We build pallet conveyor plants and need a rail guided transfer cart with a conveyor deck, delivered with its own track. It takes a loaded steel pallet from a station on either side of an aisle, drives along and feeds it into another. Forklifts do this now and hold up both lines. It works indoors in dust, sixteen hours a day, without charging breaks. The plant supplies 400 V three-phase at the aisle's far end, the fence and a gate leaf. Nobody may be inside while the cart runs. Our fitters set it up with a small crane and stand on the deck to service it. We sell about 40 a year, each to a new floor plan, so nothing may depend on large series.

| Item | Target or limit |
|---|---|
| Payload | 2,000 kg |
| Pallet, flat underside | 1,800 mm across the aisle, 1,100 mm along it |
| Stations | five, 3.5 m apart, on both sides |
| Station carrying height | 527 mm, up to 5 mm out |
| Station frames; first carrying line | 3,200 mm apart; 1,720 mm from the aisle's centre |
| Travel speed | about 40 m/min |
| Transfer speed | up to 13 m/min, both ways |
| Stopping accuracy | ±5 mm |
| Aisle length, all included | 24 m |
| Cart length over everything | 3.2 m |
| Cart mass, empty | 1,400 kg |
| Floor height error | 10 mm in all |
| Step on the deck | 1,000 N anywhere |
| Protection | IP54 |
| Stop functions | PL d, ISO 13849-1 |
| Build cost, cart and track | €45,000 |

The designer's answer:

**What the pallet does to the cart**

Laden, the cart weighs about 3,200 kg, or 31.4 kN. Standing evenly is the easy case. While a pallet crosses to a station that lies 5 mm low, a rigid one balances for a moment on the deck's last shaft with all of its 19.6 kN. I size the frame for that. For the wheels I put the whole pallet over one rail: 19.6/2 + 1,200 × 9.81/4,000 = 12.7 kN on one wheel.

**Power along the aisle**

A battery would avoid track wiring. At an average of 0.6 kW, sixteen hours take 9.6 kWh, and at 35 Wh/kg a lead battery for that weighs some 270 kg. The cart would reach 1,470 kg and miss its limit. A four-pole conductor rail runs behind a steel guard instead, with two sprung shoes on each pole.

**Wheels through a deck that a fitter can stand on**

Full-width rollers would carry the pallet but leave nothing to stand on. Nine shafts with two 230 mm wheels each leave room for a closed plate between the rows. The wheels stand 27 mm above it, at 527 mm.

The wheels' hubs point outward, so each wheel overhangs its bearing by only 57 mm. With 9.8 kN on each end wheel the shaft sees 559 N m, or 104 MPa over the sprocket's keyway. The bar takes that as a brief peak. As frame and pallet give a little, I estimate 6.2 kN a wheel at a usual hand-over, which is 66 MPa, and about 115 on one end shaft with the chain's pull at rated torque. A keyway in C45 endures 108, so the deck shafts are of quenched and tempered 42CrMo4. Half of its 900 MPa counts in bending, and notch, size and surface divide that by about 3.4, which leaves 132.

The 3 mm aluminium plate lies on eight ribs of 30 x 15 flat bar. If one rib alone takes the 1,000 N step, it reaches 209 MPa at a screw hole. S235 would leave a factor of only 1.1 under a fitter, so the ribs are of S355, which gives 355/209 = 1.7.

From the end shaft to a station's first carrying line it is 653 mm. The pallet's centre is still 247 mm inside the end shaft when its edge arrives, so with a centred load it can't tip. A bought 76 mm roller on each side catches edges that sag. Its top lies 4 mm under the wheels'.

**Driving nine shafts**

One long chain would wrap each sprocket only a little and need a tensioner. I use eight loops from shaft to shaft. With 34 pitches on 13 teeth the shafts stand (34 − 13)/2 × 25.4 = 266.7 mm apart, and each loop wraps half of both sprockets.

A 0.55 kW brake motor with a 76:1 gearbox hangs below the middle shaft and gives 262 N m, 393 at its peak. At 5% drag the pallet needs 19,620 × 0.05 × 0.115 = 113 N m. Climbing a 5 mm step takes about 330 N m by estimate. The chain then pulls 393/0.053 = 7.4 kN at most, against a dynamic strength of 9.5 kN.

The wheels are sand cast iron. At 720 a year one pattern pays, and casting leaves only bore, keyway, tread, faces and a set screw's thread to machine.

**One travel motor for two rails**

Two motors would need two inverters that keep in step. One 1.5 kW motor with a 28:1 gearbox and two cross shafts does it with one inverter and one brake. It gives 266 N m, or 2.1 kN at the 250 mm wheels. Rolling takes about 2% of 31.4 kN, 0.63 kN, and 0.4 m/s² takes 1.28 kN, so 1.9 kN is needed.

The 45 mm cross shafts float between gear couplings and carry torque only: 24 MPa at the keyway if one takes the whole peak. The bought polyurethane wheels are rated for 1,700 kg, or 16.7 kN, against 12.7.

The 10 N m brake holds back 2.2 kN at the wheels. With rolling drag the laden cart slows at up to 0.9 m/s² and stops in about 0.33 m, with 0.1 s of reaction and the motor's own inertia allowed for. The final limits trip 0.40 m before the buffers meet. A full pallet needs a friction of only 0.09 to stay put; an empty one needs up to 0.2, as the same brake stops a lighter cart harder, and that is to be tested. Oily steel gives only about 0.1, so side guides or a softer stop must be worked out first.

**Track on an uneven floor**

Flanged wheels on both rails would bind wherever the gauge is out. Plain wheels run on a 70 mm bar instead, and track rollers flank it. Only the right rail guides, with 0.5 mm of play on each side; the left has 4.

Each rail is an HEB 140 beam with the bar welded on, in 5.25 m sections. Its soles stand on levelling nuts with a range of 12 mm, and the gap is grouted afterwards.

**A frame of plate and tube**

At 40 a year and this cost, castings or press tools for the frame can't pay. Nearly everything is laser-cut S235 plate or sawn hollow section, welded. Each wheel runs in a box of 15 mm plates under a 6 mm lid. Bent side members of 10 mm join the boxes lengthwise, and 120 x 80 tubes join them across.

The deck stands on two 80 x 80 x 4 stringers under two of those tubes. With the pallet on the end shaft, one deck bolt presses with 11.6 kN, 217 mm from the tube's middle: 2.5 kN m, or 114 MPa at the bolt hole. Welded sleeves keep the bolts from crushing the tube.

The cabinet stands between the front wheels, which saves its 450 mm in length. The far buffers stand on posts, so that they lead the travel motor.

**Stopping without the controller**

The stop buttons, both final limits and a two-way safety radio act on a safety relay in two channels. It drops both contactors, both inverters' torque and the brakes' supply. The radio links the cart to a guard-locking switch on the gate's post, and only the reset button there, outside the fence, arms the cart again for automatic running. A light barrier along each gap bars travel while a pallet overhangs. Type 2 would reach PL c at most, so both are type 4. They have M18 barrels, which fit the tabs' holes, and the safety relay keeps testing them by their emitters. A barcode strip on the left rail gives the position.

**Cables, assembly and service**

Cables leave through glands in the cabinet's floor and run in a tray under the deck. The far sensors meet in a terminal box on the tail tube.

Wheel sets rise into slotted plates from below. The gearmotor gets its cross shafts on a bench and is lowered in. The deck's frame, shafts and drive are built up on a bench and held by four M12 bolts. The cart is craned by four lugs; corner brackets, sensor hangers and side housings go on only once it stands on the rails. For service the deck plate lifts off after its screws.

**Check against the brief**

- Payload: met in the wheels by calculation, with 12.7 of 16.7 kN. Not shown in the frame: fatigue at the stringer's welded sleeves, at 114 MPa, and bending in the deck channels' 6 mm flanges, which carry the bearings 42 mm out and have no gussets, must be worked out before release. Shaft life is to be tested: with the chain's pull at rated torque one end shaft reaches about 115 MPa, and the 132 that its keyway endures by calculation leave little.
- Pallet: met; 1,204 mm clear between the barriers' sensors. The deck has no side guides, so stations must feed it straight.
- Stations: met; 17.5 m of travel covers the 14 m between the first and the last.
- Carrying height: met unladen, 527 mm. The sag of tyres and frame under load is still to be calculated, as it adds to the climb onto a high station. The 5 mm climb is to be tested; 330 of 393 N m leaves little.
- Station frames: met; the cart is 2,780 mm wide and the soles span 3,090.
- Travel speed: met, 39.8 m/min at 50 Hz. Transfer speed: met, 13.3 m/min at 50 Hz, which the inverter must hold to 13.
- Stopping accuracy: to be tested.
- Aisle: met, 21.8 m with the gate post. Cart length: met, 2.87 m.
- Mass: about 1,200 kg by estimate, to be weighed.
- Floor: met, 12 mm.
- Step: met in the ribs, with 209 against 355 MPa; the 3 mm plate between and beyond them is to be tested.
- IP54: missed by the conductor rail, which is open to its shoes and has IP2X. A cable in a drag chain could cure that, but needs room beside the track and is not costed either: does the buyer want it, or may this rail stay at IP2X, as the model has it? The rest is to be tested; its weak spot is the right door's lower inner corner, where the foam is pressed in least.
- PL d: to be validated for all stop functions. The light barriers, which also cut the travel motor's torque, are type 4 and allow up to PL e, as the safety relay does.
- Nobody inside: the locked gate keeps people out in automatic running. The service key bridges it, so that a fitter inside can jog the cart at 0.1 m/s: does the buyer allow that?
- Supply: the rail is fed at the far end. The gate's switch and radio also need 24 V at the near end, which the brief doesn't offer: can the plant provide it?
- Cost: not costed; quotes have to be set against the €45,000. Laser-cut plate, standard sections, a single travel motor and bought units serve it.

design.py (build123d, millimetres) builds the pieces and their assembly, and ends with product, the parts list, where each made piece names the folder of its shop programs. Its other words: bodies: what moves as one, the first standing still; joins: how the copies of a body hold; joints: a tree, each at 0 in the pose drawn; lifts_off: kept on by its weight, or free to be pulled out; stops: copies that meet at the end of a range; couples: gears, screws, belts and cables; followers: pushed along until they touch; cables: drawn only; order: each copy with the way it comes from, and how far; show: about six seconds of the product at work; stands: false if it is held, hung or bolted down; mounted: what a wall, door or bench holds; part_of: the larger machine; carries: the load of its use; yearly: how many are made in a year; spec: the ratings, loads, sizes and flows of such a product; drives: what moves each axis; tools: tool points with their payload; unit: two parts of one bought reducer or screw. Part 1 of 5:

FILE: design.py
"""Rail guided transfer cart for 2,000 kg, with a wheel conveyor deck, on its track."""

import math
from functools import cache

from build123d import *

# x runs across the aisle, y along it from the chassis' front face, z up from the floor.

UP, DOWN, RIGHT, LEFT, FAR, NEAR = (0, 0, 1), (0, 0, -1), (1, 0, 0), (-1, 0, 0), (0, 1, 0), (0, -1, 0)
SIDES = (-1, 1)
CLEAR = {4: 4.5, 5: 5.5, 6: 6.6, 8: 9, 10: 11, 12: 13.5, 14: 15.5}  # clearance holes, ISO 273
PITCH = {4: 0.7, 5: 0.8, 6: 1, 8: 1.25, 10: 1.5, 12: 1.75, 14: 2, 16: 2}
HEX = {8: (13, 5.3), 10: (16, 6.4), 12: (18, 7.5), 14: (21, 8.8)}  # ISO 4017: flats, head
LOCK_NUTS = {6: (10, 5.2, 7), 8: (13, 6.8, 9.2), 10: (16, 8.4, 11.4), 12: (18, 10.8, 14.4), 14: (21, 12.8, 17)}  # ISO 7040: flats, hexagon, height
WELD_STUD_L, WELD_FLANGES, WELD_FLANGE_T, STUD_HOLE = 16, {6: 7.5, 8: 9}, 1, 10  # ISO 13918 PT; the hole clears an M8 stud's flange
PALM_T, BARREL_D, CABLE_LUG_L = 1.7, 5.5, 18  # cable lug for 6 mm2
KEYS = {45: (14, 9, 5.5, 3.8), 40: (12, 8, 5, 3.3)}  # DIN 6885 by shaft: width, height, depth in the shaft and in the hub
SHAFT_LEAD, GROUND_LEAD = 1, 0.5  # chamfers on shaft ends, turned or ground
VENT = 6  # air hole in a tube that is welded shut

# Track: rolled beams with a running bar; on site the sections are levelled on their anchors, spliced and grouted
RAIL_X, RAIL_TOP, SECTION_L, SECTIONS = 1165, 230, 5250, 4
TRACK_START = -2250  # the near end
TRACK_L = SECTIONS * SECTION_L
TRACK_Y, TRACK_END = TRACK_START + TRACK_L / 2, TRACK_START + TRACK_L
BAR_W, BAR_H = 70, 50
BEAM_SIZE, FLANGE_T, WEB_T, ROOT_R = 140, 12, 7, 12  # HEB 140, EN 10365
SOLE_T, SOLE_W, SOLE_IN, SOLE_OUT, SOLE_PITCH = 20, 120, 230, 380, 1750
BEAM_TOP = RAIL_TOP - BAR_H
SOLE_TOP, BEAM_MID = BEAM_TOP - BEAM_SIZE, BEAM_TOP - BEAM_SIZE / 2
SOLE_Z = SOLE_TOP - SOLE_T  # each sole stands on two levelling nuts, which set it 4 lower to 8 higher; the gap is then grouted
ANCHOR_XS, ANCHOR_TOP, ANCHOR_SLOT = (-115, 100), 68, (30, 20)  # the slots set line and gauge by 7 each way
ANCHOR_NUT = (24, 16, 34.5, 2.4)  # DIN 6923 M16: flats, height, flange, its edge
SPLICE = (200, 80, 8)  # lines the webs up at a joint and is welded to both
EARTH_PLATE, EARTH_PLATE_Y, EARTH_SCREW_X = (80, 170), -565, 55  # the plate on the right rail bonds the track to the building
SECTION_YS, SOLE_YS = [[TRACK_START + (k + 0.5) * pitch for k in range(TRACK_L // pitch)] for pitch in (SECTION_L, SOLE_PITCH)]
BAY_YS, RUN_L = [y + SOLE_PITCH / 2 for y in SOLE_YS[:-1]], SOLE_YS[-1] - SOLE_YS[0]  # guards and ducts reach from sole to sole
BAY_L, SOLE_BOLT_Y, SITE_HOLE = SOLE_PITCH - 4, 30, 11  # wide holes under flange bolts take up the errors of laying
BAY_BOLT_YS = [s * (SOLE_PITCH / 2 - SOLE_BOLT_Y) for s in SIDES]
GUARD_X, GUARD_TOP, GUARD_T, GUARD_LIP = 1384, 340, 4, 30
GUARD_POST, GUARD_BOLT_ZS = (100, 145, 8), (75, 160)
DUCT_X, DUCT_W, DUCT_TOP, DUCT_T, DUCT_FOOT, DUCT_SCREW_X = 1415, 180, 170, 2, 35, 112
POWER_Z, POWER_H, POWER_D, POLE_PITCH, SLOT_W, SLOT_D, STRIP_T = 250, 100, 25, 22, 10, 15, 2  # conductor rail
POLES, POWER_SCREW_YS = [(k - 1.5) * POLE_PITCH for k in range(4)], [s * SOLE_PITCH / 4 for s in SIDES]
POWER_OFF, SLIDER_W, SLIDER_T, SLIDER_LIP, SLIDER_PLAY = 10, 30, 2, 6, 0.5  # it is clamped at its feed and slides in all other hangers
POWER_BACK, POWER_FACE = GUARD_X - POWER_OFF, GUARD_X - POWER_OFF - POWER_D
FEED_L, END_CAP_L, END_CAP_T, STRIP_ROOM = 80, 40, 3, 40  # both ends are closed, and the strips have room to move in their slots
STOP_BACK, STOP_FOOT, STOP_REACH, STOP_FACE, STOP_T = 30, 200, 270, 130, 15  # end stops
# Slow-down and station cams: ramped bars, screwed to blocks on the web. Their shims, 0 to 10 thick, set each face from the running bar
CAM_H, CAM_T, CAM_L, BRAKE_CAM_L, CAM_RAMP, CAM_SLOPE = 40, 6, 150, 1100, 50, 30
CAM_SCREWS, BRAKE_CAM_SCREWS, CAM_SINK, SUNK_HEAD = (-45, 45), (-450, 0, 450), 13.6, 13.44  # countersunk for the head of ISO 10642 M6
CAM_BLOCK, CAM_TAP, CAM_SHIM = (30, 20, 90), 25, (35, 30, 5)
CAM_X = RAIL_X - WEB_T / 2 - CAM_BLOCK[2] - CAM_SHIM[2] - CAM_T
LIMIT_CAM, LIMIT_RAMP, LIMIT_FOOT = (60, 600, 15), (25, 45), (15, 40)  # a final limit's cam lies on the top flange, and its two feet bear on the running bar
LIMIT_X = RAIL_X - BAR_W / 2 - LIMIT_CAM[0]
BRAKE_RUN, OVERRUN = 1000, 400  # so far from the end stops the cart drops to a creep, and a final limit cuts the drives; laden, it stops from full speed in 330
STATIONS = [k * 3500 for k in range(5)]
CODE_H, CODE_T, CODE_Z, READER_Z = 47, 0.5, BEAM_MID, BEAM_MID - 15  # barcode strip
# The gate in the plant's fence shuts against a post beyond the track's near end. Its switch, stop button, reset button and radio face outward
GATE_X, GATE_Y, GATE_POST_L, GATE_FOOT, GATE_ANCHOR = 1700, TRACK_START - 700, 1400, 240, 85
GATE_SWITCH, GATE_SWITCH_Z, GATE_RADIO, GATE_RADIO_Z = (110, 200, 45), 1050, (120, 160, 60), 1330
GATE_SCREW_Y, GATE_SEAT, GATE_BUTTON_Y = 68, 10, 26
GATE_SCREW_ZS = [z + s * GATE_SCREW_Y for z in (GATE_SWITCH_Z, GATE_RADIO_Z) for s in SIDES]

# Chassis
LENGTH, FRONT_BOX, REAR_BOX = 2400, 545, 1765
BOX_W, BOX_Z, BOX_TOP, CHEEK_T, LID_T = 120, 260, 460, 15, 6
BOX_IN, BOX_OUT, CHEEK_H = RAIL_X - BOX_W / 2, RAIL_X + BOX_W / 2, BOX_TOP - BOX_Z - LID_T
WHEEL_D, WHEEL_W, CORE_D = 250, 70, 200
FRONT_AXLE, WHEELBASE = 240, 1800  # wheelbase
REAR_AXLE, AXLE_Z = FRONT_AXLE + WHEELBASE, RAIL_TOP + WHEEL_D / 2
AXLE_SLOT, WHEEL_WINDOW = 62, (78, 162)
MID_Y = (FRONT_BOX + REAR_BOX) / 2
SIDE_T, SIDE_R = 10, 12
CROSS_W, CROSS_H, CROSS_T, CROSS_Z = 80, 120, 5, 275
CROSS_YS, TAIL_Y = (FRONT_BOX - 45, REAR_BOX + 45), LENGTH - 60  # cross members
TUBE, TUBE_T, TUBE_R = 80, 4, 8
BEAM_L, STRINGER_X, CAP_T = 1650, 785, 3
CRADLE_Z, CRADLE_END = CROSS_Z - TUBE / 2, CROSS_YS[1] + CROSS_W / 2
TIE_YS = (350, CROSS_YS[1])
DECK_SLEEVE, CAB_SLEEVE = (20, 3), (20, 4)  # tubes that keep the bolts from crushing the hollow sections
LUG_X, LUG_T = 1065, 12  # lifting lugs
CORNER_T, CORNER_W, CORNER_KNEE, SHELF_Z, SHELF_D = 15, 260, 295, 245, 90
CORNER_BOLTS = [(x, z) for x in (-25, 25) for z in (288, 425)]
BUFFER_D, BUFFER_L, BUFFER_Z, BUFFER_STUD = 100, 120, 350, 30
BUFFER_POST, BUFFER_POST_L = (76, 5), 185  # the far buffers stand on posts, ahead of the travel motor
BUFFER_REACH = BUFFER_POST_L + CORNER_T
GUIDE_D, GUIDE_W, GUIDE_STUD, GUIDE_STUD_L, GUIDE_Y = 72, 29, 24, 49.5, 50  # track roller KR72
GUIDE_PLAY = {1: 0.5, -1: 4}  # the right rail guides; on the left the rollers leave room for errors of gauge
GUIDE_SPACER, GUIDE_SPACER_D = 12, 44
GUIDE_X = {side: (BAR_W + GUIDE_D) / 2 + play for side, play in GUIDE_PLAY.items()}
END_ROOM = STOP_BACK + STOP_REACH + STOP_T + CORNER_T + BUFFER_L
TRAVEL = (TRACK_START + END_ROOM, TRACK_END - END_ROOM - BUFFER_REACH - LENGTH)

# Wheel sets and travel drive
AXLE_D, AXLE_END, COLLAR_D, COLLAR_W, CLIP_D, CLIP_T, CLIP_SLOT = 45, 115, 55, 8, 42.5, 1.75, 1.85  # circlip DIN 471
WHEEL_KEY, HUB_KEY = 56, 50
UCF_A, UCF_E, UCF_G, UCF_H, UCF_HUB, UCF_RING, UCF_GRUB = 137, 105, 18, 38, 106, (56.8, 3, 52.2), (8, 44.2)  # flange unit UCF209; each wheel is squared to the rail by the play of its bolts
GRUB_WAYS = [(0.5, s * math.sqrt(0.75), 0) for s in SIDES]  # two grub screws in each bearing's ring, 120 degrees apart
# Two cross shafts float between the gearbox and the wheels' axles. The gear couplings at their ends take up 1 degree each, so the shafts carry torque only.
COUPLING_XS, COUPLING_D, COUPLING_T, COUPLING_HUB, COUPLING_L, COUPLING_PCD, FITTED_D, SET_Z = (175, 985), 145, 16, 80, 60, 120, 11, 48
SLEEVE_D, SLEEVE_L, GEAR_HUB_D, CROWN_ZS = 94, 40, 68, (12, 28)
DRIVE_END = RAIL_X - COUPLING_XS[1] - 1
CROSS_SHAFT_X, CROSS_SHAFT_L = sum(COUPLING_XS) / 2, COUPLING_XS[1] - COUPLING_XS[0] - 2
COUPLING_KEY_AT = COUPLING_L / 2 + 1
GEAR_W, GEAR_R, GEAR_RISE, GEAR_NOSE, GEAR_JOURNAL = 170, 115, 130, 180, 55
GEAR_FOOT, GEAR_H, GEAR_BOLTS = (250, 210, 18), 130, [(a * 105, b * 80) for a in SIDES for b in SIDES]
GEAR_STAGES = (4.375, 6.4)  # helical, bevel: 28 to 1
TRAVEL_MOTOR = dict(d=196, length=410, shaft=24, side=1)
SEAT_W, SEAT_T, SEAT_R, SEAT_TOP = 300, 10, 12, 320  # the gearbox stands in a stirrup between two cross members
SEAT_Z = AXLE_Z - GEAR_H - SEAT_T
HOOD_X, HOOD_L, HOOD_T, HOOD_TOP, HOOD_BACK, HOOD_STUD_XS = 560, 930, 3, 440, 85, (-350, 0, 350)

# Deck
DECK_W, DECK_L, DECK_TOP, DECK_T = 2440, 1150, 500, 3
# ISO 606 chain 16B-1 on 13 teeth; width is that between the inner plates, plates the inner and the outer one's thickness
# Any loop may carry the whole drive: 4.9 kN rated and 7.4 kN peak, against a dynamic strength of 9.5 kN and a breaking load of 60 kN.
CHAIN = dict(pitch=25.4, roller=15.88, width=17.02, tooth=16.2, high=21.08, plates=(4.2, 3.1), teeth=13)
LOOP, DRIVE = dict(CHAIN, links=34), dict(CHAIN, links=30)  # from shaft to shaft, and up from the gearmotor
CHAIN_ROW, DRIVE_CHAIN_Y = 24, MID_Y - 368
SHAFT_PITCH, DRIVE_DROP = [(chain["links"] - chain["teeth"]) / 2 * chain["pitch"] for chain in (LOOP, DRIVE)]
SHAFT_XS = [(k - 4) * SHAFT_PITCH for k in range(9)]
UCP_H, UCP_L, UCP_A, UCP_E, UCP_G, UCP_RING, UCP_GRUB = 49.2, 184, 54, 137, 18, (51.8, -19, 30.2), (8, 22.2)  # pillow block UCP208
UCP_D, UCP_W, UCP_INSERT = 98, 35, (80, 21)
CHANNEL_L, CHANNEL_H, CHANNEL_W, CHANNEL_T, CHANNEL_Y = 2330, 88, 70, 6, 396
CHANNEL_TOP = CROSS_Z + CHANNEL_H
BLOCK_Y, SHAFT_Z = CHANNEL_Y + 42, CHANNEL_TOP + UCP_H
DECK_WHEEL_D, DECK_WHEEL_W, DECK_WHEEL_Y, DECK_HUB_D, DECK_HUB_OUT = 230, 50, 495, 72, 24
SHAFT_D, SHAFT_L, SHAFT_KEY, SPROCKET_Y, SPROCKET_L, SPROCKET_HUB = 40, 1092, 63, 344, 66, 78
DRIVE_KEY, DRIVE_HUB_L = 70, 75  # the middle shaft's keys carry the whole drive
DRIVE_ROW = (DRIVE["tooth"] - DRIVE_HUB_L) / 2
MIDDLE_KEY_Y, DRIVE_KEY_Y = SPROCKET_Y + (SPROCKET_L - DRIVE_HUB_L) / 2, DRIVE_CHAIN_Y - DRIVE_ROW - MID_Y
WHEEL_SET_Y = DECK_WHEEL_W / 2 + DECK_HUB_OUT / 2
WHEEL_KEY_Y = DECK_WHEEL_Y + DECK_HUB_OUT / 2
DECK_SLOT = (164, 58)
STRUT, STRUT_T, STRUT_Z = 40, 3, 312
STRUT_XS = [k * SHAFT_PITCH for k in (-3.5, -0.5, 0.5, 3.5)]
RIB_W, RIB_H, RIB_L, RIB_SCREWS = 30, 15, 1130, (-540, -165, 165, 540)
RIB_XS = [x + SHAFT_PITCH / 2 for x in SHAFT_XS[:-1]]  # a rib between each two shafts bears a fitter's step; the chains run 6 under the ribs and 21 under the plate
RIB_Z = DECK_TOP - DECK_T - RIB_H
DRIVE_OVERHANG, DRIVE_T, DRIVE_PCD, DRIVE_SLIDE, DRIVE_CASE = 37, 8, 130, 8, 150  # the chain runs so far in front of the drive plate
DRIVE_Y, DRIVE_Z = DRIVE_CHAIN_Y + DRIVE_OVERHANG, SHAFT_Z - DRIVE_DROP
DRIVE_FLANGE, DRIVE_TAPER, DRIVE_R, DRIVE_LOW, OUTPUT_JOURNAL = 150, 60, 12, 95, 50
DECK_MOTOR, DECK_RATIO = dict(d=158, length=310, shaft=19, side=-1), 76
TAB_W, TAB_T, TAB_NOSE, TAB_REACH, EYE_HOLE = 40, 5, 23, 62, 18.5
GAP_X, GAP_Z, GAP_D, GAP_L = 1335, 485, 76, 1110  # the rollers' tops lie 4 under the wheels', so that a pallet from a low station runs on
GAP_WALL, GAP_HEAD, GAP_AXLE, GAP_FLATS, GAP_PLAY, GAP_FLOAT = 4, 25, 25, 18, 0.5, 1.5  # a through axle, whose flats lie in both arms
GAP_ARM_Y, GAP_ARM_T, GAP_ARM_HEAD, GAP_ARM_NOSE, GAP_FOOT, GAP_FOOT_Z = 568, 10, 24, 55, 80, 322
GAP_BOLTS, GAP_SET = [(y, z) for y in (-25, 25) for z in (345, 422)], 6  # slots set each foot so far up or down
# A light barrier looks along each gap, 18 above the wheels and across the pallet's whole way, from tabs on the gap roller's brackets
OVERHANG_X, OVERHANG_Y, OVERHANG_Z, OVERHANG_T = 1260, GAP_ARM_Y + GAP_FOOT / 2, 545, 6
OVERHANG_NOSE, OVERHANG_DROP, OVERHANG_HOLE = 6, 150, (300, 336)

# Side housings and cabinet
SHEET = 2
HOUSING_X, HOUSING_Y, HOUSING_TOP, HOUSING_WINDOW = 620, (1, 577), 480, (90, 340)
STUD_D, BOSS_YS, POST_YS = 20, (35, 500), (130, 400)
CAB_W, CAB_H, CAB_Y, CAB_BACK, CAB_RIM = 1200, 710, 4, 430, 45
CAB_Z, CAB_TOP, CAB_MID = CROSS_Z, CROSS_Z + CAB_H, CROSS_Z + CAB_H / 2
CAB_BOLTS = [(x, y) for x in (-520, 520) for y in (TUBE / 2, TIE_YS[0])]
DOOR_D, DOOR_GAP, DOOR_OPEN = 20, 6, 165.2  # open, each door meets a buffer
GASKET_W, GASKET_T, GASKET = 18, 6, (CAB_W - 2, CAB_H - 4)  # the doors' edges land on its middle and press it in by a third
SEAL_W, SEAL_T, LAP_W, SEAM_GAP = 16, 6, 18, 0.2  # the seal lies on the left door's lap strip, and the right door's edge presses it in by a third
MEETING_D, REBATE = DOOR_D - SHEET - SEAL_T * 2 / 3, LAP_W - DOOR_GAP + 1.5  # that edge is so deep, and is cut back so far to pass over the strip
DOOR_X, DOOR_H = (GASKET[0] - GASKET_W) / 2 + SHEET / 2, GASKET[1] - GASKET_W + SHEET
DOOR_W = DOOR_X - DOOR_GAP / 2
HINGE_D, HINGE_L, HINGE_KNUCKLE, HINGE_PIN, HINGE_LUG = 12, 60, 26, 6, 7  # the door's knuckle lies between two on the cabinet, so it can't be lifted off
HINGE_X, HINGE_Y, HINGE_ZS = CAB_W / 2 + HINGE_LUG, -8, (CAB_MID - 250, CAB_MID + 250)
LOCK_X, LOCK_Z, LOCK_DROP = 70, 660, 95
BAR_SIZE, BAR_SCREW = (50, 15), 320  # the lock's cam pulls both doors onto their gaskets against this bar
STIFFENER_X, STIFFENER = 35, (30, 20, 600)  # a channel inside the right door, between its meeting edge and the lock
CONTROL_PITCH, CONTROL_YS, PANEL_HOLE = 81, (100, 190, 305), 22.3  # IEC 60947-5-1 panel holes
BUTTONS = [(k * CONTROL_PITCH, CONTROL_YS[1]) for k in (-2, -1, 0, 1)]
LAMPS = [(k * CONTROL_PITCH, CONTROL_YS[2]) for k in (-2, -1, 1, 2)]
SELECTOR, KEY_SWITCH, KEY_NOTCH = (0, CONTROL_YS[2]), (2 * CONTROL_PITCH, CONTROL_YS[0]), (3.2, 13)  # the notch keeps the key switch from turning
STOP_BUTTON = (2 * CONTROL_PITCH, CONTROL_YS[1] + 10)
CONTROLS = [*BUTTONS, *LAMPS, SELECTOR, KEY_SWITCH, STOP_BUTTON]
MAST, MAST_D, MAST_L, MAST_FOOT, MAST_PCD, TOWER_D, TIER = (-535, 245), 20, 375, 95, 70, 70, 88
TOWER_Z = CAB_TOP + 355
ANTENNA = (-425, 270)
SAFETY_ANTENNA = (330, 760)  # on the right wall, in sight of the gate
ISOLATOR, FAN_AT, OUTLET_AT, FILTER_CUT = (200, 840), (200, 600), (200, 840), 125  # in the side walls

# In the cabinet and under the deck
PANEL_W, PANEL_H, PANEL_T, PANEL_Y = 1080, 600, 4, 400
PANEL_SCREWS = [(x, CAB_MID + z) for x in (-520, 520) for z in (-280, 280)]
DIN_L, DIN_SCREWS = 480, (-225, 0, 225)  # EN 60715 rail 35 x 7.5
DIN_RAILS = [(-250, 800), (250, 800), (250, 590), (250, 400)]
TRUNK_L, TRUNK_W, TRUNK_D, TRUNK_PITCH, TRUNK_SCREWS = 500, 40, 60, 20, (-200, 200)
TRUNK_ZS = (905, 695, 485)
TRUNKS = [(x, z) for z in TRUNK_ZS[:2] for x in (-250, 250)] + [(250, TRUNK_ZS[2])]
INVERTERS, INVERTER_Z, INVERTER = (-440, -300), 520, (100, 160, 160)
RESISTOR, RESISTOR_L = (-140, 500), 215
GLAND_X, GLAND_Y, GLAND_PITCH, GLAND_PLATE, GLAND_T = -450, 190, 40, (270, 120), 5
GLAND_OPENING, GLAND_GASKET_T, GLAND_GAP = (214, 70), 3, 2  # spacer washers keep the gap, and the gasket is pressed in by a third
GLAND_Z = CAB_Z - GLAND_GAP - GLAND_T
GLAND_XS = [GLAND_X + (k - 2) * GLAND_PITCH for k in range(5)]
GLAND_SCREWS = [(x, y) for x in (-122, 122) for y in (-47, 47)]
TRAY_W, TRAY_H, TRAY_LIP, TRAY_STUD_X = 200, 45, 30, 116
TRAY_Z, TRAY_L = CRADLE_Z - TUBE / 2 - TRAY_H, TIE_YS[1] - TIE_YS[0] + TUBE
JBOX, JBOX_X, JBOX_STUD_X = (500, 120, 200), -535, 200
JBOX_Z = BOX_Z + CROSS_H
JBOX_GLANDS = [(1, y, z) for y in (-25, 20) for z in (45, 90)] + [(-1, y, 45) for y in (-25, 20)] + [(-1, 20, 90)]
HANGER_T, HANGER_W, HANGER_Y, HANGER_X, HANGER_LOW, HANGER_BOLT_Z = 5, 140, 2205, 1010, 72, 350
SWITCHES, SWITCH_X = [(-45, 140), (0, 92)], CAM_X - 4  # slow-down and station switch, each on its own row of cams
# One roller lever switch for each end: the near end's on the left hanger, the far end's on the right. Its cam pushes the roller in by 19, which swings the lever by 55 degrees;
# the contacts are forced open after 8 (35 degrees) and the lever's swing ends after 37.
LIMIT_Y, LIMIT_Z, LIMIT_BODY, LIMIT_SCREWS, LIMIT_GLAND = 40, 232, (40, 100), (-30, -90), 22
LEVER_L, LEVER_SWING, LEVER_SHAFT, LEVER_VANE, LEVER_ROLLER = 45, 80, 8, (12, 3), (18, 16)
TOW_X, TOW_BOLT_Z, COLLECTOR = 1286, 375, (44, 160, 100)
FEED_HOLE = (245, 315)
SPLITTER, SPLITTER_SCREW = (-530, OVERHANG_HOLE[1]), 80
PANEL_EARTH = (-40, 345)


def at(x=0, y=0, z=0, way=UP, across=None):
    """A place whose own z points along way."""
    return Plane((x, y, z), x_dir=across or (UP if way[2] == 0 else RIGHT), z_dir=way).location


def turned(x, y, z, side):
    """A place that is turned half round on the side -1."""
    return at(x, y, z, UP, (side, 0, 0))


def block(x0, x1, y0, y1, z0, z1, mode=Mode.ADD):
    with Locations((x0, y0, z0)):
        Box(x1 - x0, y1 - y0, z1 - z0, align=Align.MIN, mode=mode)


def rod(d, z0, z1, mode=Mode.ADD):
    with Locations((0, 0, (z0 + z1) / 2)):
        Cylinder(d / 2, abs(z1 - z0), mode=mode)


def drill(d, points, way, depth):
    with Locations(*[at(*p, way) for p in points]):
        rod(d, 0, depth, Mode.SUBTRACT)


def hexagon(flats, z0, z1, mode=Mode.ADD):
    extrude(Plane.XY.offset(z0) * outline(ring_of(flats / math.cos(math.pi / 6), 6, 0)), z1 - z0, mode=mode)


def ring_of(pcd, count, start=45):
    return [(pcd / 2 * math.cos(a), pcd / 2 * math.sin(a)) for a in (math.radians(start + 360 * k / count) for k in range(count))]


def outline(points):
    """A face through corners (x, y) or (x, y, radius)."""
    with BuildSketch() as face:
        area = sum(a[0] * b[1] - a[1] * b[0] for a, b in zip(points, [*points[1:], points[0]]))
        Polygon(*[p[:2] for p in (points if area > 0 else points[::-1])], align=None)
        for x, y, radius in (p for p in points if len(p) == 3):
            fillet(face.vertices().sort_by_distance((x, y, 0))[0], radius)
    return face.sketch


def spun(points, mode=Mode.ADD):
    """Revolves corners (radius, z) about z."""
    revolve(Plane.XZ * outline(points), Axis.Z, mode=mode)


def folded(points, t, r=None):
    """The section of a bent sheet, t thick to the left of the line through points, with inside radius r."""
    line, r = [Vector(p) for p in points], r or t
    lefts = [Vector(0, 0, 1).cross(b - a).normalized() for a, b in zip(line, line[1:])]
    face, back = [], []
    for k, p in enumerate(line):
        before, after = lefts[max(k - 1, 0)], lefts[min(k, len(lefts) - 1)]
        q, turn = p + (before + after) * (t / (1 + before.dot(after))), before.cross(after).Z
        face.append((p.X, p.Y, r + t * (turn > 0)) if turn else (p.X, p.Y))
        back.append((q.X, q.Y, r + t * (turn < 0)) if turn else (q.X, q.Y))
    return outline(face + back[::-1])


def along_y(section, y0, y1):
    extrude(Plane.XZ.offset(-y0) * section, y1 - y0, FAR)


def along_x(section, x0, x1):
    extrude(Plane.YZ.offset(x0) * section, x1 - x0, RIGHT)


def pan(x0, x1, y0, y1, t, left, right, near, far):
    """A sheet with its outer face on z = 0 and four flanges of these depths folded down, relieved at the corners."""
    relief = 2.5 * t
    along_y(folded([(x1, -right), (x1, 0), (x0, 0), (x0, -left)], t), y0 + relief, y1 - relief)
    along_x(folded([(y1, -far), (y1, 0), (y0, 0), (y0, -near)], t), x0 + relief, x1 - relief)


def tube(w, h, wall, length):
    """A hollow section along x, w wide and h high."""
    r = 2 * wall
    for inset, mode in ((0, Mode.ADD), (wall, Mode.SUBTRACT)):
        corners = [(y * (w / 2 - inset), z * (h / 2 - inset), r - inset) for y, z in ((-1, -1), (1, -1), (1, 1), (-1, 1))]
        extrude(Plane.YZ * outline(corners), length / 2, both=True, mode=mode)


def keyways(d, seats):
    """Closed keyways (middle, length) on the +x side of a shaft along z."""
    width, _, depth, _ = KEYS[d]
    for z, length in seats:
        with BuildSketch(Plane((d / 2 - depth, 0, z), x_dir=UP, z_dir=RIGHT)) as seat:
            SlotOverall(length, width)
        extrude(seat.sketch, depth, mode=Mode.SUBTRACT)


def keyed_bore(d, z0, z1):
    width, _, _, depth = KEYS[d]
    rod(d, z0, z1, Mode.SUBTRACT)
    block(0, d / 2 + depth, -width / 2, width / 2, z0, z1, Mode.SUBTRACT)


# ---------------------------------------------------------------- track

def make_sole_plate():
    with BuildPart() as sole:
        with BuildSketch():
            with Locations(((SOLE_OUT - SOLE_IN) / 2, 0)):
                RectangleRounded(SOLE_IN + SOLE_OUT, SOLE_W, 10)
            with Locations(*[(x, 0) for x in ANCHOR_XS]):
                SlotOverall(*ANCHOR_SLOT, mode=Mode.SUBTRACT)
            with Locations((DUCT_X - RAIL_X, 0)), GridLocations(2 * DUCT_SCREW_X, 2 * SOLE_BOLT_Y, 2, 2):
                Circle(8 / 2, mode=Mode.SUBTRACT)
        extrude(amount=SOLE_T)
    return sole.part


def make_rail_beam():
    edge, inner, web = BEAM_SIZE / 2, BEAM_SIZE / 2 - FLANGE_T, WEB_T / 2
    half = [(edge, -edge), (edge, -inner), (web, -inner, ROOT_R), (web, inner, ROOT_R), (edge, inner), (edge, edge)]
    with BuildPart() as beam:
        along_y(outline(half + [(-p[0], *p[1:]) for p in half[::-1]]), -SECTION_L / 2, SECTION_L / 2)
    return beam.part


def make_splice_plate():
    with BuildPart() as plate:
        with BuildSketch():
            RectangleRounded(*SPLICE[:2], 8)
        extrude(amount=SPLICE[2])
    return plate.part


def make_earth_plate():
    wide, long = EARTH_PLATE
    with BuildPart() as plate:
        extrude(outline([(0, -long / 2), (wide, -long / 2, 8), (wide, long / 2, 8), (0, long / 2)]), FLANGE_T)
        drill(6, [(EARTH_SCREW_X, 0, 0)], UP, FLANGE_T)
    return plate.part


def make_running_bar():
    with BuildPart() as bar:  # at a joint both ends are ground to a V on site, welded full and dressed flush
        block(-BAR_W / 2, BAR_W / 2, -SECTION_L / 2, SECTION_L / 2, 0, BAR_H)
    return bar.part


def make_stop_gusset():
    top, nose = BUFFER_Z - RAIL_TOP + STOP_FACE / 2 - 10, BUFFER_Z - RAIL_TOP - STOP_FACE / 2 + 10
    with BuildPart() as gusset:
        extrude(outline([(0, 0), (STOP_FOOT, 0), (STOP_REACH, nose), (STOP_REACH, top), (STOP_FOOT, top, 20), (0, 40, 10)]), STOP_T)
    return gusset.part


def make_stop_face():
    with BuildPart() as face:
        with BuildSketch():
            RectangleRounded(STOP_FACE, STOP_FACE, 10)
        extrude(amount=STOP_T)
    return face.part


def ramped_cam(length, screws):
    """Its face lies on z = 0, and both ends are bent back."""
    run, rise = CAM_RAMP * math.cos(math.radians(CAM_SLOPE)), CAM_RAMP * math.sin(math.radians(CAM_SLOPE))
    with BuildPart() as cam:
        along_y(folded([(-length / 2 - run, rise), (-length / 2, 0), (length / 2, 0), (length / 2 + run, rise)], CAM_T), -CAM_H / 2, CAM_H / 2)
        with Locations(*[at(x, way=DOWN) for x in screws]):
            CounterSinkHole(CLEAR[6] / 2, CAM_SINK / 2, CAM_T, 90)
    return cam.part


def make_switch_cam():
    return ramped_cam(CAM_L, CAM_SCREWS)


def make_braking_cam():
    return ramped_cam(BRAKE_CAM_L, BRAKE_CAM_SCREWS)


def make_cam_block():
    with BuildPart() as seat:
        Box(*CAM_BLOCK, align=(Align.CENTER, Align.CENTER, Align.MIN))
        drill(6, [(0, 0, 0)], UP, CAM_TAP)
    return seat.part


def make_limit_cam():
    (wide, long, thick), (rise, run), (relief, toe) = LIMIT_CAM, LIMIT_RAMP, LIMIT_FOOT  # between the feet the bar's stitch welds pass
    half = [(wide - relief, long / 2 - toe, 8), (wide, long / 2 - toe), (wide, long / 2), (rise, long / 2), (0, long / 2 - run, 20)]
    with BuildPart() as cam:
        extrude(outline(half + [(p[0], -p[1], *p[2:]) for p in half[::-1]]), thick)
    return cam.part


def make_gate_foot():
    with BuildPart() as plate:
        with BuildSketch():
            RectangleRounded(GATE_FOOT, GATE_FOOT, 10)
            with GridLocations(2 * GATE_ANCHOR, 2 * GATE_ANCHOR, 2, 2):
                Circle(ANCHOR_SLOT[1] / 2, mode=Mode.SUBTRACT)
            Circle(ANCHOR_SLOT[1] / 2, mode=Mode.SUBTRACT)  # vents the post
        extrude(amount=SOLE_T)
    return plate.part


def make_gate_post():
    with BuildPart() as post:
        tube(TUBE, TUBE, TUBE_T, GATE_POST_L)
        drill(6, [(z - SOLE_TOP - GATE_POST_L / 2, 0, TUBE / 2) for z in GATE_SCREW_ZS], DOWN, TUBE_T)
    return post.part


def make_conductor_guard():
    top = GUARD_TOP - SOLE_TOP
    with BuildPart() as guard:
        along_y(folded([(-GUARD_LIP, top - GUARD_T), (0, top - GUARD_T), (0, 0), (GUARD_T + GUARD_LIP, 0)], GUARD_T), -BAY_L / 2, BAY_L / 2)
        drill(SITE_HOLE, [(0, y, z - SOLE_TOP) for y in BAY_BOLT_YS for z in GUARD_BOLT_ZS], RIGHT, GUARD_T)
        drill(CLEAR[6], [(0, y, POWER_Z - SOLE_TOP) for y in POWER_SCREW_YS], RIGHT, GUARD_T)
    return guard.part


def make_guard_post():
    wide, high, thick = GUARD_POST
    with BuildPart() as post:
        extrude(outline([(-wide / 2, 0), (wide / 2, 0), (wide / 2, high, 10), (-wide / 2, high, 10)]), thick)
        drill(8, [(s * SOLE_BOLT_Y, z - SOLE_TOP, 0) for s in SIDES for z in GUARD_BOLT_ZS], UP, thick)
    return post.part


def hat(w, h, foot, t):
    """A hat section, w wide and h high outside, its feet on z = 0."""
    x = w / 2 - t
    return folded([(-w / 2 - foot, 0), (-x, 0), (-x, h - t), (x, h - t), (x, 0), (w / 2 + foot, 0)], t)


def make_track_duct():
    with BuildPart() as duct:
        along_y(hat(DUCT_W, DUCT_TOP - SOLE_TOP, DUCT_FOOT, DUCT_T), -BAY_L / 2, BAY_L / 2)
        drill(SITE_HOLE, [(s * DUCT_SCREW_X, y, 0) for s in SIDES for y in BAY_BOLT_YS], UP, DUCT_T)
    return duct.part


# ---------------------------------------------------------------- chassis

def cheek(y0, y1, hanger=False):
    """One wall of a wheel box about its axle; the slot lets the wheel set in from below."""
    with BuildPart() as plate:
        with BuildSketch():
            with Locations((y0, BOX_Z - AXLE_Z)):
                Rectangle(y1 - y0, CHEEK_H, align=Align.MIN)
            with Locations((0, -WHEEL_D / 4)):
                SlotCenterToCenter(WHEEL_D / 2, AXLE_SLOT, rotation=90, mode=Mode.SUBTRACT)
            with GridLocations(UCF_E, UCF_E, 2, 2):
                Circle(14 / 2, mode=Mode.SUBTRACT)
            if hanger:
                with Locations(*[(HANGER_Y - REAR_AXLE + s * 45, HANGER_BOLT_Z - AXLE_Z) for s in SIDES]):
                    Circle(8 / 2, mode=Mode.SUBTRACT)
        extrude(amount=CHEEK_T)
    return plate.part


def make_front_cheek():
    return cheek(-FRONT_AXLE, FRONT_BOX - FRONT_AXLE)


def make_rear_outer_cheek():
    return cheek(REAR_BOX - REAR_AXLE, LENGTH - REAR_AXLE)


def make_rear_inner_cheek():
    return cheek(REAR_BOX - REAR_AXLE, LENGTH - REAR_AXLE, hanger=True)


def box_top(y0, y1):
    with BuildPart() as top:
        with BuildSketch():
            with Locations((0, (y0 + y1) / 2)):
                Rectangle(BOX_W, y1 - y0)
            RectangleRounded(*WHEEL_WINDOW, 6, mode=Mode.SUBTRACT)
        extrude(amount=LID_T)
    return top.part


def make_front_box_top():
    return box_top(-FRONT_AXLE, FRONT_BOX - FRONT_AXLE)


def make_rear_box_top():
    return box_top(REAR_BOX - REAR_AXLE, LENGTH - REAR_AXLE)


def make_bulkhead():
    with BuildPart() as wall:
        block(CHEEK_T - BOX_W / 2, BOX_W / 2 - CHEEK_T, 0, CHEEK_H, 0, CHEEK_T)
    return wall.part


def make_box_cap():
    with BuildPart() as cap:
        add(make_bulkhead())
        drill(12, [(x, z - BOX_Z, 0) for x, z in CORNER_BOLTS], UP, CHEEK_T)
        drill(16, [(0, BUFFER_Z - BOX_Z, 0)], UP, CHEEK_T)
    return cap.part


def make_side_member():
    half = (REAR_BOX - FRONT_BOX) / 2
    with BuildPart() as member:
        along_y(folded([(-BOX_W, 0), (0, 0), (0, BOX_TOP - BOX_Z)], SIDE_T, SIDE_R), -half, half)
        drill(10, [(0, s * GAP_ARM_Y + y, z - BOX_Z) for s in SIDES for y, z in GAP_BOLTS], LEFT, SIDE_T)
        drill(8, [(0, s * 45, TOW_BOLT_Z - BOX_Z) for s in SIDES], LEFT, SIDE_T)
        drill(25, [(0, y, z - BOX_Z) for y, z in (FEED_HOLE, *[(s * OVERHANG_HOLE[0], OVERHANG_HOLE[1]) for s in SIDES])], LEFT, SIDE_T)
    return member.part


def make_cross_member():
    with BuildPart() as member:
        tube(CROSS_W, CROSS_H, CROSS_T, 2 * BOX_IN)
        drill(VENT, [(0, 0, -CROSS_H / 2)], UP, CROSS_T)
    return member.part


def make_front_beam():
    with BuildPart() as beam:
        tube(TUBE, TUBE, TUBE_T, BEAM_L)
        drill(CAB_SLEEVE[0], [(x, 0, TUBE / 2) for x, _ in CAB_BOLTS[::2]], DOWN, TUBE)
    return beam.part


def make_beam_cap():
    with BuildPart() as cap:
        with BuildSketch():
            RectangleRounded(TUBE - TUBE_T, TUBE - TUBE_T, TUBE_R - TUBE_T / 2)
        extrude(amount=CAP_T)
    return cap.part


def make_stringer():
    with BuildPart() as stringer:
        tube(TUBE, TUBE, TUBE_T, CRADLE_END - TUBE)
        drill(DECK_SLEEVE[0], [(MID_Y + s * BLOCK_Y - (CRADLE_END + TUBE) / 2, 0, TUBE / 2) for s in SIDES], DOWN, TUBE)
    return stringer.part


def make_cradle_tie():
    with BuildPart() as tie:
        tube(TUBE, TUBE, TUBE_T, 2 * STRINGER_X - TUBE)
        drill(CAB_SLEEVE[0], [(x, 0, TUBE / 2) for x, _ in CAB_BOLTS[::2]], DOWN, TUBE)
    return tie.part


def sleeve(d, wall):
    with BuildPart() as spacer:
        rod(d, -TUBE / 2, TUBE / 2)
        rod(d - 2 * wall, -TUBE / 2, TUBE / 2, Mode.SUBTRACT)
    return spacer.part


def make_deck_sleeve():
    return sleeve(*DECK_SLEEVE)


def make_cabinet_sleeve():
    return sleeve(*CAB_SLEEVE)


def make_lifting_lug():
    with BuildPart() as lug:
        extrude(outline([(-30, 0), (30, 0), (30, 68, 28), (-30, 68, 28)]), LUG_T)
        drill(28, [(0, 38, 0)], UP, LUG_T)
    return lug.part


def make_gearbox_seat():
    near, far, high = CRADLE_END - REAR_AXLE, TAIL_Y - CROSS_W / 2 - REAR_AXLE, SEAT_TOP - SEAT_Z
    with BuildPart() as seat:
        along_x(folded([(near, high), (near, 0), (far, 0), (far, high)], SEAT_T, SEAT_R), -SEAT_W / 2, SEAT_W / 2)
        drill(CLEAR[12], [(x, y, 0) for x, y in GEAR_BOLTS], UP, SEAT_T)
    return seat.part


def tapped_stud(length, size, depth):
    with BuildPart() as stud:
        rod(STUD_D, 0, length)
        drill(size, [(0, 0, length)], DOWN, min(depth, length))
    return stud.part


def make_cover_boss():
    return tapped_stud(HOUSING_TOP - SHEET - BOX_TOP, 6, 18)


def make_cover_post():
    return tapped_stud(HOUSING_TOP - SHEET - CROSS_Z, 6, 18)


def make_corner_plate():
    half = [(CORNER_W / 2, 0), (CORNER_W / 2, CORNER_KNEE - SHELF_Z, 20), (BOX_W / 2 - 4, BOX_TOP - SHELF_Z, 8)]
    with BuildPart() as plate:
        extrude(outline(half + [(-p[0], *p[1:]) for p in half[::-1]]), CORNER_T)
        drill(CLEAR[12] + 1.5, [(x, z - SHELF_Z, 0) for x, z in CORNER_BOLTS], UP, CORNER_T)
        drill(12, [(0, BUFFER_Z - SHELF_Z, 0)], UP, CORNER_T)
    return plate.part


def make_buffer_post():
    d, wall = BUFFER_POST
    with BuildPart() as post:
        rod(d, 0, BUFFER_POST_L)
        rod(d - 2 * wall, 0, BUFFER_POST_L, Mode.SUBTRACT)
    return post.part


def make_buffer_seat():
    with BuildPart() as seat:
        rod(BUFFER_D, 0, CORNER_T)
        drill(12, [(0, 0, 0)], UP, CORNER_T)
    return seat.part


def roller_shelf(side):
    with BuildPart() as shelf:
        extrude(outline([(-CORNER_W / 2, 0), (CORNER_W / 2, 0), (CORNER_W / 2, SHELF_D, 12), (-CORNER_W / 2, SHELF_D, 12)]), CORNER_T)
        drill(GUIDE_STUD, [(s * GUIDE_X[side], GUIDE_Y, 0) for s in SIDES], UP, CORNER_T)
    return shelf.part


def make_left_corner_shelf():
    return roller_shelf(-1)


def make_right_corner_shelf():
    return roller_shelf(1)


def make_guide_spacer():
    with BuildPart() as spacer:
        rod(GUIDE_SPACER_D, 0, GUIDE_SPACER)
        rod(GUIDE_STUD + 0.5, 0, GUIDE_SPACER, Mode.SUBTRACT)
        chamfer(spacer.edges().filter_by(GeomType.CIRCLE), 0.5)
    return spacer.part


# ---------------------------------------------------------------- wheel sets and travel drive

def cast_wheel(d, width, rim, hub_d, hub_out, bore, holes, stock=0):
    """A cast wheel about z with a web in its middle, the hub standing out toward -z. With stock it is the raw casting."""
    web, lean, hub, inner = 5, math.tan(math.radians(3)), hub_d / 2, d / 2 - rim
    top, low, edge = width / 2 + stock, -width / 2 - stock, 0 if stock else 1.5
    tread = [(d / 2 + stock, top), (d / 2 + stock + 1, 0), (d / 2 + stock, low)] if stock else [(d / 2 - edge, top), (d / 2, top - edge), (d / 2, low + edge), (d / 2 - edge, low)]
    with BuildPart() as wheel:
        spun([(0, top), (hub - (top - web) * lean, top), (hub, web, 5), (inner, web, 5), (inner + (top - web) * lean, top), *tread,
              (inner + (top - web) * lean, low), (inner, -web, 5), (hub, -web, 5), (hub - (top + hub_out - web) * lean, low - hub_out), (0, low - hub_out)])
        with PolarLocations(hub + (inner - hub) / 2, holes, 180 / holes):
            for way in SIDES:
                with Locations(at(way=(0, 0, way))):
                    Cone(15, 15 + web * lean, web, align=(Align.CENTER, Align.CENTER, Align.MIN), mode=Mode.SUBTRACT)
        if not stock:
            keyed_bore(bore, low - hub_out, top)
            for z, way in ((top, -1), (low - hub_out, 1)):
                spun([(0, z), (bore / 2 + 1, z), (bore / 2, z + way), (0, z + way)], Mode.SUBTRACT)
    return wheel.part


DECK_WHEEL = dict(d=DECK_WHEEL_D, width=DECK_WHEEL_W, rim=11, hub_d=DECK_HUB_D, hub_out=DECK_HUB_OUT, bore=SHAFT_D, holes=4)


def axle(inner_end, seats):
    r, wheel = AXLE_D / 2, WHEEL_W / 2
    with BuildPart() as shaft:
        spun([(0, 4 - inner_end), (2.3, -inner_end), (r - 1, -inner_end), (r, 1 - inner_end), (r, -wheel - COLLAR_W), (COLLAR_D / 2, -wheel - COLLAR_W), (COLLAR_D / 2, -wheel), (r, -wheel),
              (r, wheel), (CLIP_D / 2, wheel), (CLIP_D / 2, wheel + CLIP_SLOT), (r, wheel + CLIP_SLOT), (r, AXLE_END - 1), (r - 1, AXLE_END), (2.3, AXLE_END), (0, AXLE_END - 4)])
        keyways(AXLE_D, seats)
    return shaft.part


IDLER_SEATS = [(0, WHEEL_KEY)]
DRIVE_SEATS = [(0, WHEEL_KEY), (COUPLING_XS[1] + COUPLING_KEY_AT - RAIL_X, HUB_KEY)]
CROSS_SEATS = [(s * (COUPLING_XS[1] - COUPLING_KEY_AT - CROSS_SHAFT_X), HUB_KEY) for s in SIDES]


def make_idler_axle():
    return axle(AXLE_END, IDLER_SEATS)


def make_drive_axle():
    return axle(DRIVE_END, DRIVE_SEATS)


def keyed_bar(d, length, seats, lead=SHAFT_LEAD):
    with BuildPart() as shaft:
        rod(d, -length / 2, length / 2)
        chamfer(shaft.edges().filter_by(GeomType.CIRCLE), lead)
        keyways(d, seats)
    return shaft.part


def make_cross_shaft():
    return keyed_bar(AXLE_D, CROSS_SHAFT_L, CROSS_SEATS)


def make_shaft_guard():
    rise, back = HOOD_TOP - CROSS_Z - CROSS_H, REAR_AXLE + HOOD_BACK - CROSS_YS[1]
    with BuildPart() as guard:
        along_x(folded([(-25, 0), (60, 0), (60, rise), (back, rise), (back, -90)], HOOD_T), -HOOD_L / 2, HOOD_L / 2)
        drill(STUD_HOLE, [(x, 0, 0) for x in HOOD_STUD_XS], UP, HOOD_T)
    return guard.part


# ---------------------------------------------------------------- deck

def make_deck_channel():
    out = BLOCK_Y - CHANNEL_Y
    with BuildPart() as channel:
        along_x(folded([(CHANNEL_W, CHANNEL_H), (0, CHANNEL_H), (0, 0), (CHANNEL_W, 0)], CHANNEL_T), -CHANNEL_L / 2, CHANNEL_L / 2)
        drill(CLEAR[14], [(x + s * UCP_E / 2, out, CHANNEL_H) for x in SHAFT_XS for s in SIDES], DOWN, CHANNEL_T)
        drill(CLEAR[12], [(s * STRINGER_X, out, 0) for s in SIDES], UP, CHANNEL_T)
        drill(5, [(s * SPLITTER_SCREW - SPLITTER[0], 0, SPLITTER[1] - CROSS_Z) for s in SIDES], FAR, CHANNEL_T)
    return channel.part


def make_deck_strut():
    with BuildPart() as strut:
        tube(STRUT, STRUT, STRUT_T, 2 * CHANNEL_Y)
        drill(VENT, [(0, 0, -STRUT / 2)], UP, STRUT_T)
    return strut.part


def make_deck_post():
    with BuildPart() as post:
        tube(RIB_W, RIB_W, STRUT_T, RIB_Z - CHANNEL_TOP)
        drill(VENT, [(0, 0, -RIB_W / 2)], UP, STRUT_T)
    return post.part


def make_deck_rib():
    with BuildPart() as rib:
        Box(RIB_L, RIB_W, RIB_H)
        drill(6, [(x, 0, RIB_H / 2) for x in RIB_SCREWS], DOWN, RIB_H)
    return rib.part


def make_sensor_tab():
    """About the photocell's axis."""
    root = TAB_REACH + RIB_W / 2
    with BuildPart() as tab:
        extrude(outline([(-root, -TAB_W / 2), (TAB_NOSE, -TAB_W / 2, 8), (TAB_NOSE, TAB_W / 2, 8), (-root, TAB_W / 2)]), TAB_T)
        drill(EYE_HOLE, [(0, 0, 0)], UP, TAB_T)
    return tab.part


def make_overhang_tab():
    """About the light barrier's beam. Its root is welded to the edge of a bracket's foot, clear of the chassis."""
    root, half = BOX_OUT + 3 - OVERHANG_X, TAB_W / 2
    with BuildPart() as tab:
        with BuildSketch():
            add(outline([(root, -OVERHANG_DROP), (root + half, -OVERHANG_DROP), (half, -half), (half, half, 12), (-half, half, 12), (root, BOX_TOP - OVERHANG_Z)]))
            Circle(EYE_HOLE / 2, mode=Mode.SUBTRACT)
        extrude(amount=OVERHANG_T / 2, both=True)
    return tab.part

def make_drive_plate():
    """A channel whose tapered flanges are welded along both struts."""
    half, top, tip = (SHAFT_PITCH - STRUT) / 2, STRUT_Z + STRUT / 2 - DRIVE_Z, DRIVE_T - DRIVE_FLANGE
    with BuildPart() as plate:
        along_y(folded([(half, tip), (half, DRIVE_T), (-half, DRIVE_T), (-half, tip)], DRIVE_T, DRIVE_R), -DRIVE_LOW, top)
        extrude(Plane.YZ * outline([(-DRIVE_LOW, DRIVE_T - DRIVE_TAPER), (top - STRUT, tip), (-DRIVE_LOW, tip)]), half, both=True, mode=Mode.SUBTRACT)
        with BuildSketch():
            SlotCenterToCenter(DRIVE_SLIDE, OUTPUT_JOURNAL + 6, rotation=90)
            with Locations(*ring_of(DRIVE_PCD, 4)):  # the gearmotor slides down to tension its chain
                SlotCenterToCenter(DRIVE_SLIDE, CLEAR[10], rotation=90)
        extrude(amount=DRIVE_T, mode=Mode.SUBTRACT)
    return plate.part


WHEEL_SEATS = [(s * WHEEL_KEY_Y, SHAFT_KEY) for s in SIDES]
SHAFT_SEATS = [*WHEEL_SEATS, (SPROCKET_Y, SHAFT_KEY)]
MIDDLE_SEATS = [*WHEEL_SEATS, (DRIVE_KEY_Y, DRIVE_KEY), (MIDDLE_KEY_Y, DRIVE_KEY)]


def make_deck_shaft():
    return keyed_bar(SHAFT_D, SHAFT_L, SHAFT_SEATS, GROUND_LEAD)


def make_middle_shaft():
    return keyed_bar(SHAFT_D, SHAFT_L, MIDDLE_SEATS, GROUND_LEAD)


def make_deck_wheel():
    with BuildPart() as wheel:
        add(cast_wheel(**DECK_WHEEL))
        drill(8, [(DECK_HUB_D / 2, 0, -WHEEL_SET_Y)], LEFT, (DECK_HUB_D - SHAFT_D) / 2)
    return wheel.part


LOAD_XS = [x + s * TAB_REACH for s, x in zip(SIDES, (RIB_XS[2], RIB_XS[-3]))]
LOAD_TABS = [turned(x, MID_Y, RIB_Z - TAB_T, s) for s, x in zip(SIDES, LOAD_XS)]


def make_deck_plate():
    skirt = DECK_TOP - BOX_TOP
    with BuildPart() as plate:
        pan(-DECK_W / 2, DECK_W / 2, -DECK_L / 2, DECK_L / 2, DECK_T, skirt, skirt, skirt, skirt)
        with BuildSketch():
            with Locations(*[(x, s * DECK_WHEEL_Y) for x in SHAFT_XS for s in SIDES]):
                RectangleRounded(*DECK_SLOT, 5)
            with Locations(*[(x, y) for x in RIB_XS for y in RIB_SCREWS]):
                Circle(CLEAR[6] / 2)
            with Locations(*[(x, 0) for x in LOAD_XS]):
                Circle(11)
        extrude(amount=-DECK_T, mode=Mode.SUBTRACT)
    return plate.part


def make_bracket_foot():
    with BuildPart() as plate:
        with BuildSketch():
            RectangleRounded(GAP_FOOT, BOX_TOP - GAP_FOOT_Z, 6, align=(Align.CENTER, Align.MIN))
            with Locations(*[(y, z - GAP_FOOT_Z) for y, z in GAP_BOLTS]):
                SlotCenterToCenter(2 * GAP_SET, CLEAR[10], rotation=90, mode=Mode.SUBTRACT)
        extrude(amount=GAP_ARM_T)
    return plate.part


def make_bracket_arm():
    """About the roller's axis. Its top stays under the roller's, clear of the load."""
    root, high = BOX_OUT + GAP_ARM_T - GAP_X, GAP_ARM_HEAD
    with BuildPart() as arm:
        with BuildSketch():
            add(outline([(root, GAP_FOOT_Z + 10 - GAP_Z), (GAP_ARM_NOSE, -high, 15), (GAP_ARM_NOSE, high, 15), (-high, high, 15), (root, BOX_TOP - 10 - GAP_Z)]))
            with BuildSketch(mode=Mode.SUBTRACT):
                Circle((GAP_AXLE + GAP_PLAY) / 2)
                Rectangle(GAP_FLATS + GAP_PLAY, 2 * GAP_AXLE, mode=Mode.INTERSECT)
        extrude(amount=GAP_ARM_T / 2, both=True)
    return arm.part


# ---------------------------------------------------------------- housings, hangers and tray

def make_right_housing():
    skirt, lip = HOUSING_TOP - CROSS_Z - 2, HOUSING_TOP - BOX_TOP
    with BuildPart() as housing:
        pan(0, BOX_OUT - HOUSING_X, *HOUSING_Y, SHEET, skirt, lip, skirt, lip)
        block(BOX_IN - HOUSING_X - 2, BOX_OUT, 0, 10, -skirt, -lip, Mode.SUBTRACT)  # over the wheel box
        block(0, SHEET, CROSS_YS[0] - CROSS_W / 2 - 10, HOUSING_Y[1], -skirt, CROSS_Z + CROSS_H + 10 - HOUSING_TOP, Mode.SUBTRACT)  # over the cross member
        with BuildSketch():
            with Locations((RAIL_X - HOUSING_X - 5, FRONT_AXLE)):
                RectangleRounded(*HOUSING_WINDOW, 4)
            with Locations(*[(RAIL_X - HOUSING_X, y) for y in BOSS_YS], *[(STRINGER_X - HOUSING_X, y) for y in POST_YS]):
                Circle(7.5 / 2)
        extrude(amount=-SHEET, mode=Mode.SUBTRACT)
    return housing.part


def make_left_housing():
    with BuildPart() as housing:
        add(mirror(make_right_housing(), Plane.YZ, mode=Mode.PRIVATE))
    return housing.part


def make_sensor_hanger():
    jog = HANGER_X - BOX_IN
    with BuildPart() as hanger:
        along_y(folded([(jog + HANGER_T, HANGER_LOW), (jog + HANGER_T, 265), (0, 265), (0, HANGER_BOLT_Z + 25)], HANGER_T), -HANGER_W / 2, HANGER_W / 2)
        drill(CLEAR[8], [(0, s * 45, HANGER_BOLT_Z) for s in SIDES], LEFT, HANGER_T)
        drill(EYE_HOLE, [(jog, y, z) for y, z in SWITCHES], RIGHT, HANGER_T)
        drill(CLEAR[5], [(jog, LIMIT_Y + y, LIMIT_Z) for y in LIMIT_SCREWS], RIGHT, HANGER_T)
        drill(CLEAR[5], [(jog, s * 35, READER_Z) for s in SIDES], RIGHT, HANGER_T)
    return hanger.part


def make_tow_arm():
    jog = TOW_X - BOX_OUT
    with BuildPart() as arm:
        along_y(folded([(0, TOW_BOLT_Z + 25), (0, 330), (jog - HANGER_T, 330), (jog - HANGER_T, POWER_Z - 30)], HANGER_T), -HANGER_W / 2, HANGER_W / 2)
        drill(CLEAR[8], [(0, s * 45, TOW_BOLT_Z) for s in SIDES], RIGHT, HANGER_T)
        drill(CLEAR[8], [(jog, s * 45, POWER_Z) for s in SIDES], LEFT, HANGER_T)
    return arm.part


def make_cable_tray():
    with BuildPart() as tray:
        along_y(hat(TRAY_W, TRAY_H, TRAY_LIP, SHEET), -TRAY_L / 2, TRAY_L / 2)
        drill(STUD_HOLE, [(a * TRAY_STUD_X, b * (TRAY_L - TUBE) / 2, 0) for a in SIDES for b in SIDES], UP, SHEET)
        with BuildSketch(Plane.XY.offset(TRAY_H)):  # for cable ties
            with GridLocations(GLAND_PITCH, 250, 4, 6):
                SlotOverall(25, 8, rotation=90)
        extrude(amount=-SHEET, mode=Mode.SUBTRACT)
    return tray.part


# ---------------------------------------------------------------- cabinet

def make_cabinet_shell():
    half = CAB_W / 2
    with BuildPart() as shell:
        along_y(folded([(half, 0), (half, CAB_H), (-half, CAB_H), (-half, 0)], SHEET), CAB_Y, CAB_BACK)
        drill(PANEL_HOLE, [(*p, CAB_H) for p in CONTROLS], DOWN, SHEET)
        with Locations((*KEY_SWITCH, CAB_H)):
            block(-KEY_NOTCH[0] / 2, KEY_NOTCH[0] / 2, 0, KEY_NOTCH[1], -SHEET, 0, Mode.SUBTRACT)
        drill(16, [(*MAST, CAB_H)], DOWN, SHEET)
        drill(CLEAR[5], [(MAST[0] + x, MAST[1] + y, CAB_H) for x, y in ring_of(MAST_PCD, 4)], DOWN, SHEET)
        drill(12.2, [(*ANTENNA, CAB_H)], DOWN, SHEET)
        drill(12.2, [(half, SAFETY_ANTENNA[0], SAFETY_ANTENNA[1] - CAB_Z)], LEFT, SHEET)
        drill(PANEL_HOLE, [(-half, ISOLATOR[0], ISOLATOR[1] - CAB_Z)], RIGHT, SHEET)
        for side, (y, z) in zip(SIDES, (FAN_AT, OUTLET_AT)):
            with Locations((side * half, y, z - CAB_Z)):
                Box(2 * SHEET, FILTER_CUT, FILTER_CUT, mode=Mode.SUBTRACT)
    return shell.part


def make_cabinet_pan():
    """Floor and back wall in one."""
    half = CAB_W / 2 - SHEET
    with BuildPart() as pan_:
        along_x(folded([(CAB_Y, 0), (CAB_BACK, 0), (CAB_BACK, CAB_H - SHEET)], SHEET), -half, half)
        for side in SIDES:  # clears the shell's bends
            x, z = side * half, CAB_H - SHEET
            extrude(Plane.XZ.offset(-CAB_BACK) * outline([(x, z), (x - side * SHEET, z), (x, z - SHEET)]), SHEET, NEAR, mode=Mode.SUBTRACT)
        drill(CLEAR[10], [(*p, 0) for p in CAB_BOLTS], UP, SHEET)
        drill(CLEAR[5], [(GLAND_X + x, GLAND_Y + y, 0) for x, y in GLAND_SCREWS], UP, SHEET)
        with BuildSketch():
            with Locations((GLAND_X, GLAND_Y)):
                RectangleRounded(*GLAND_OPENING, 8)
        extrude(amount=SHEET, mode=Mode.SUBTRACT)
    return pan_.part


def make_cabinet_frame():
    half, high = CAB_W / 2 - SHEET, CAB_H / 2 - SHEET
    with BuildPart() as frame:
        with BuildSketch():
            add(outline([(-half, -high), (half, -high), (half, high, SHEET), (-half, high, SHEET)]))
            RectangleRounded(2 * (half - CAB_RIM), 2 * (high - CAB_RIM), 10, mode=Mode.SUBTRACT)
            with GridLocations(24, 2 * BAR_SCREW, 2, 2):
                Circle(CLEAR[5] / 2, mode=Mode.SUBTRACT)
        extrude(amount=SHEET)
    return frame.part


def make_centre_bar():
    with BuildPart() as bar:
        with BuildSketch():
            RectangleRounded(BAR_SIZE[0], 2 * BAR_SCREW + 30, 4)
            with GridLocations(24, 2 * BAR_SCREW, 2, 2):
                Circle(5 / 2, mode=Mode.SUBTRACT)
        extrude(amount=BAR_SIZE[1])
    return bar.part


def make_door_gasket():
    with BuildPart() as gasket:
        with BuildSketch():
            RectangleRounded(*GASKET, 4)
            RectangleRounded(*[side - 2 * GASKET_W for side in GASKET], 4, mode=Mode.SUBTRACT)
        extrude(amount=GASKET_T)
    return gasket.part


def make_door_seal():
    with BuildPart() as seal:
        with BuildSketch():
            Rectangle(SEAL_W, DOOR_H)
        extrude(amount=SEAL_T)
    return seal.part


def make_left_door():
    x, y, root = DOOR_W / 2 - SHEET, DOOR_H / 2 - SHEET, -2.5 * SHEET
    with BuildPart() as door:
        pan(-DOOR_W / 2, DOOR_W / 2, -DOOR_H / 2, DOOR_H / 2, SHEET, DOOR_D, DOOR_D, DOOR_D, DOOR_D)
        for side in SIDES:  # the flanges meet edge to edge; these seams and the reliefs are welded shut and dressed, but drawn open
            block(*sorted((side * x, side * (x + SHEET))), SEAM_GAP - y, y - SEAM_GAP, -DOOR_D, root)
            block(SEAM_GAP - x, x - SEAM_GAP, *sorted((side * y, side * (y + SHEET))), -DOOR_D, root)
    return door.part
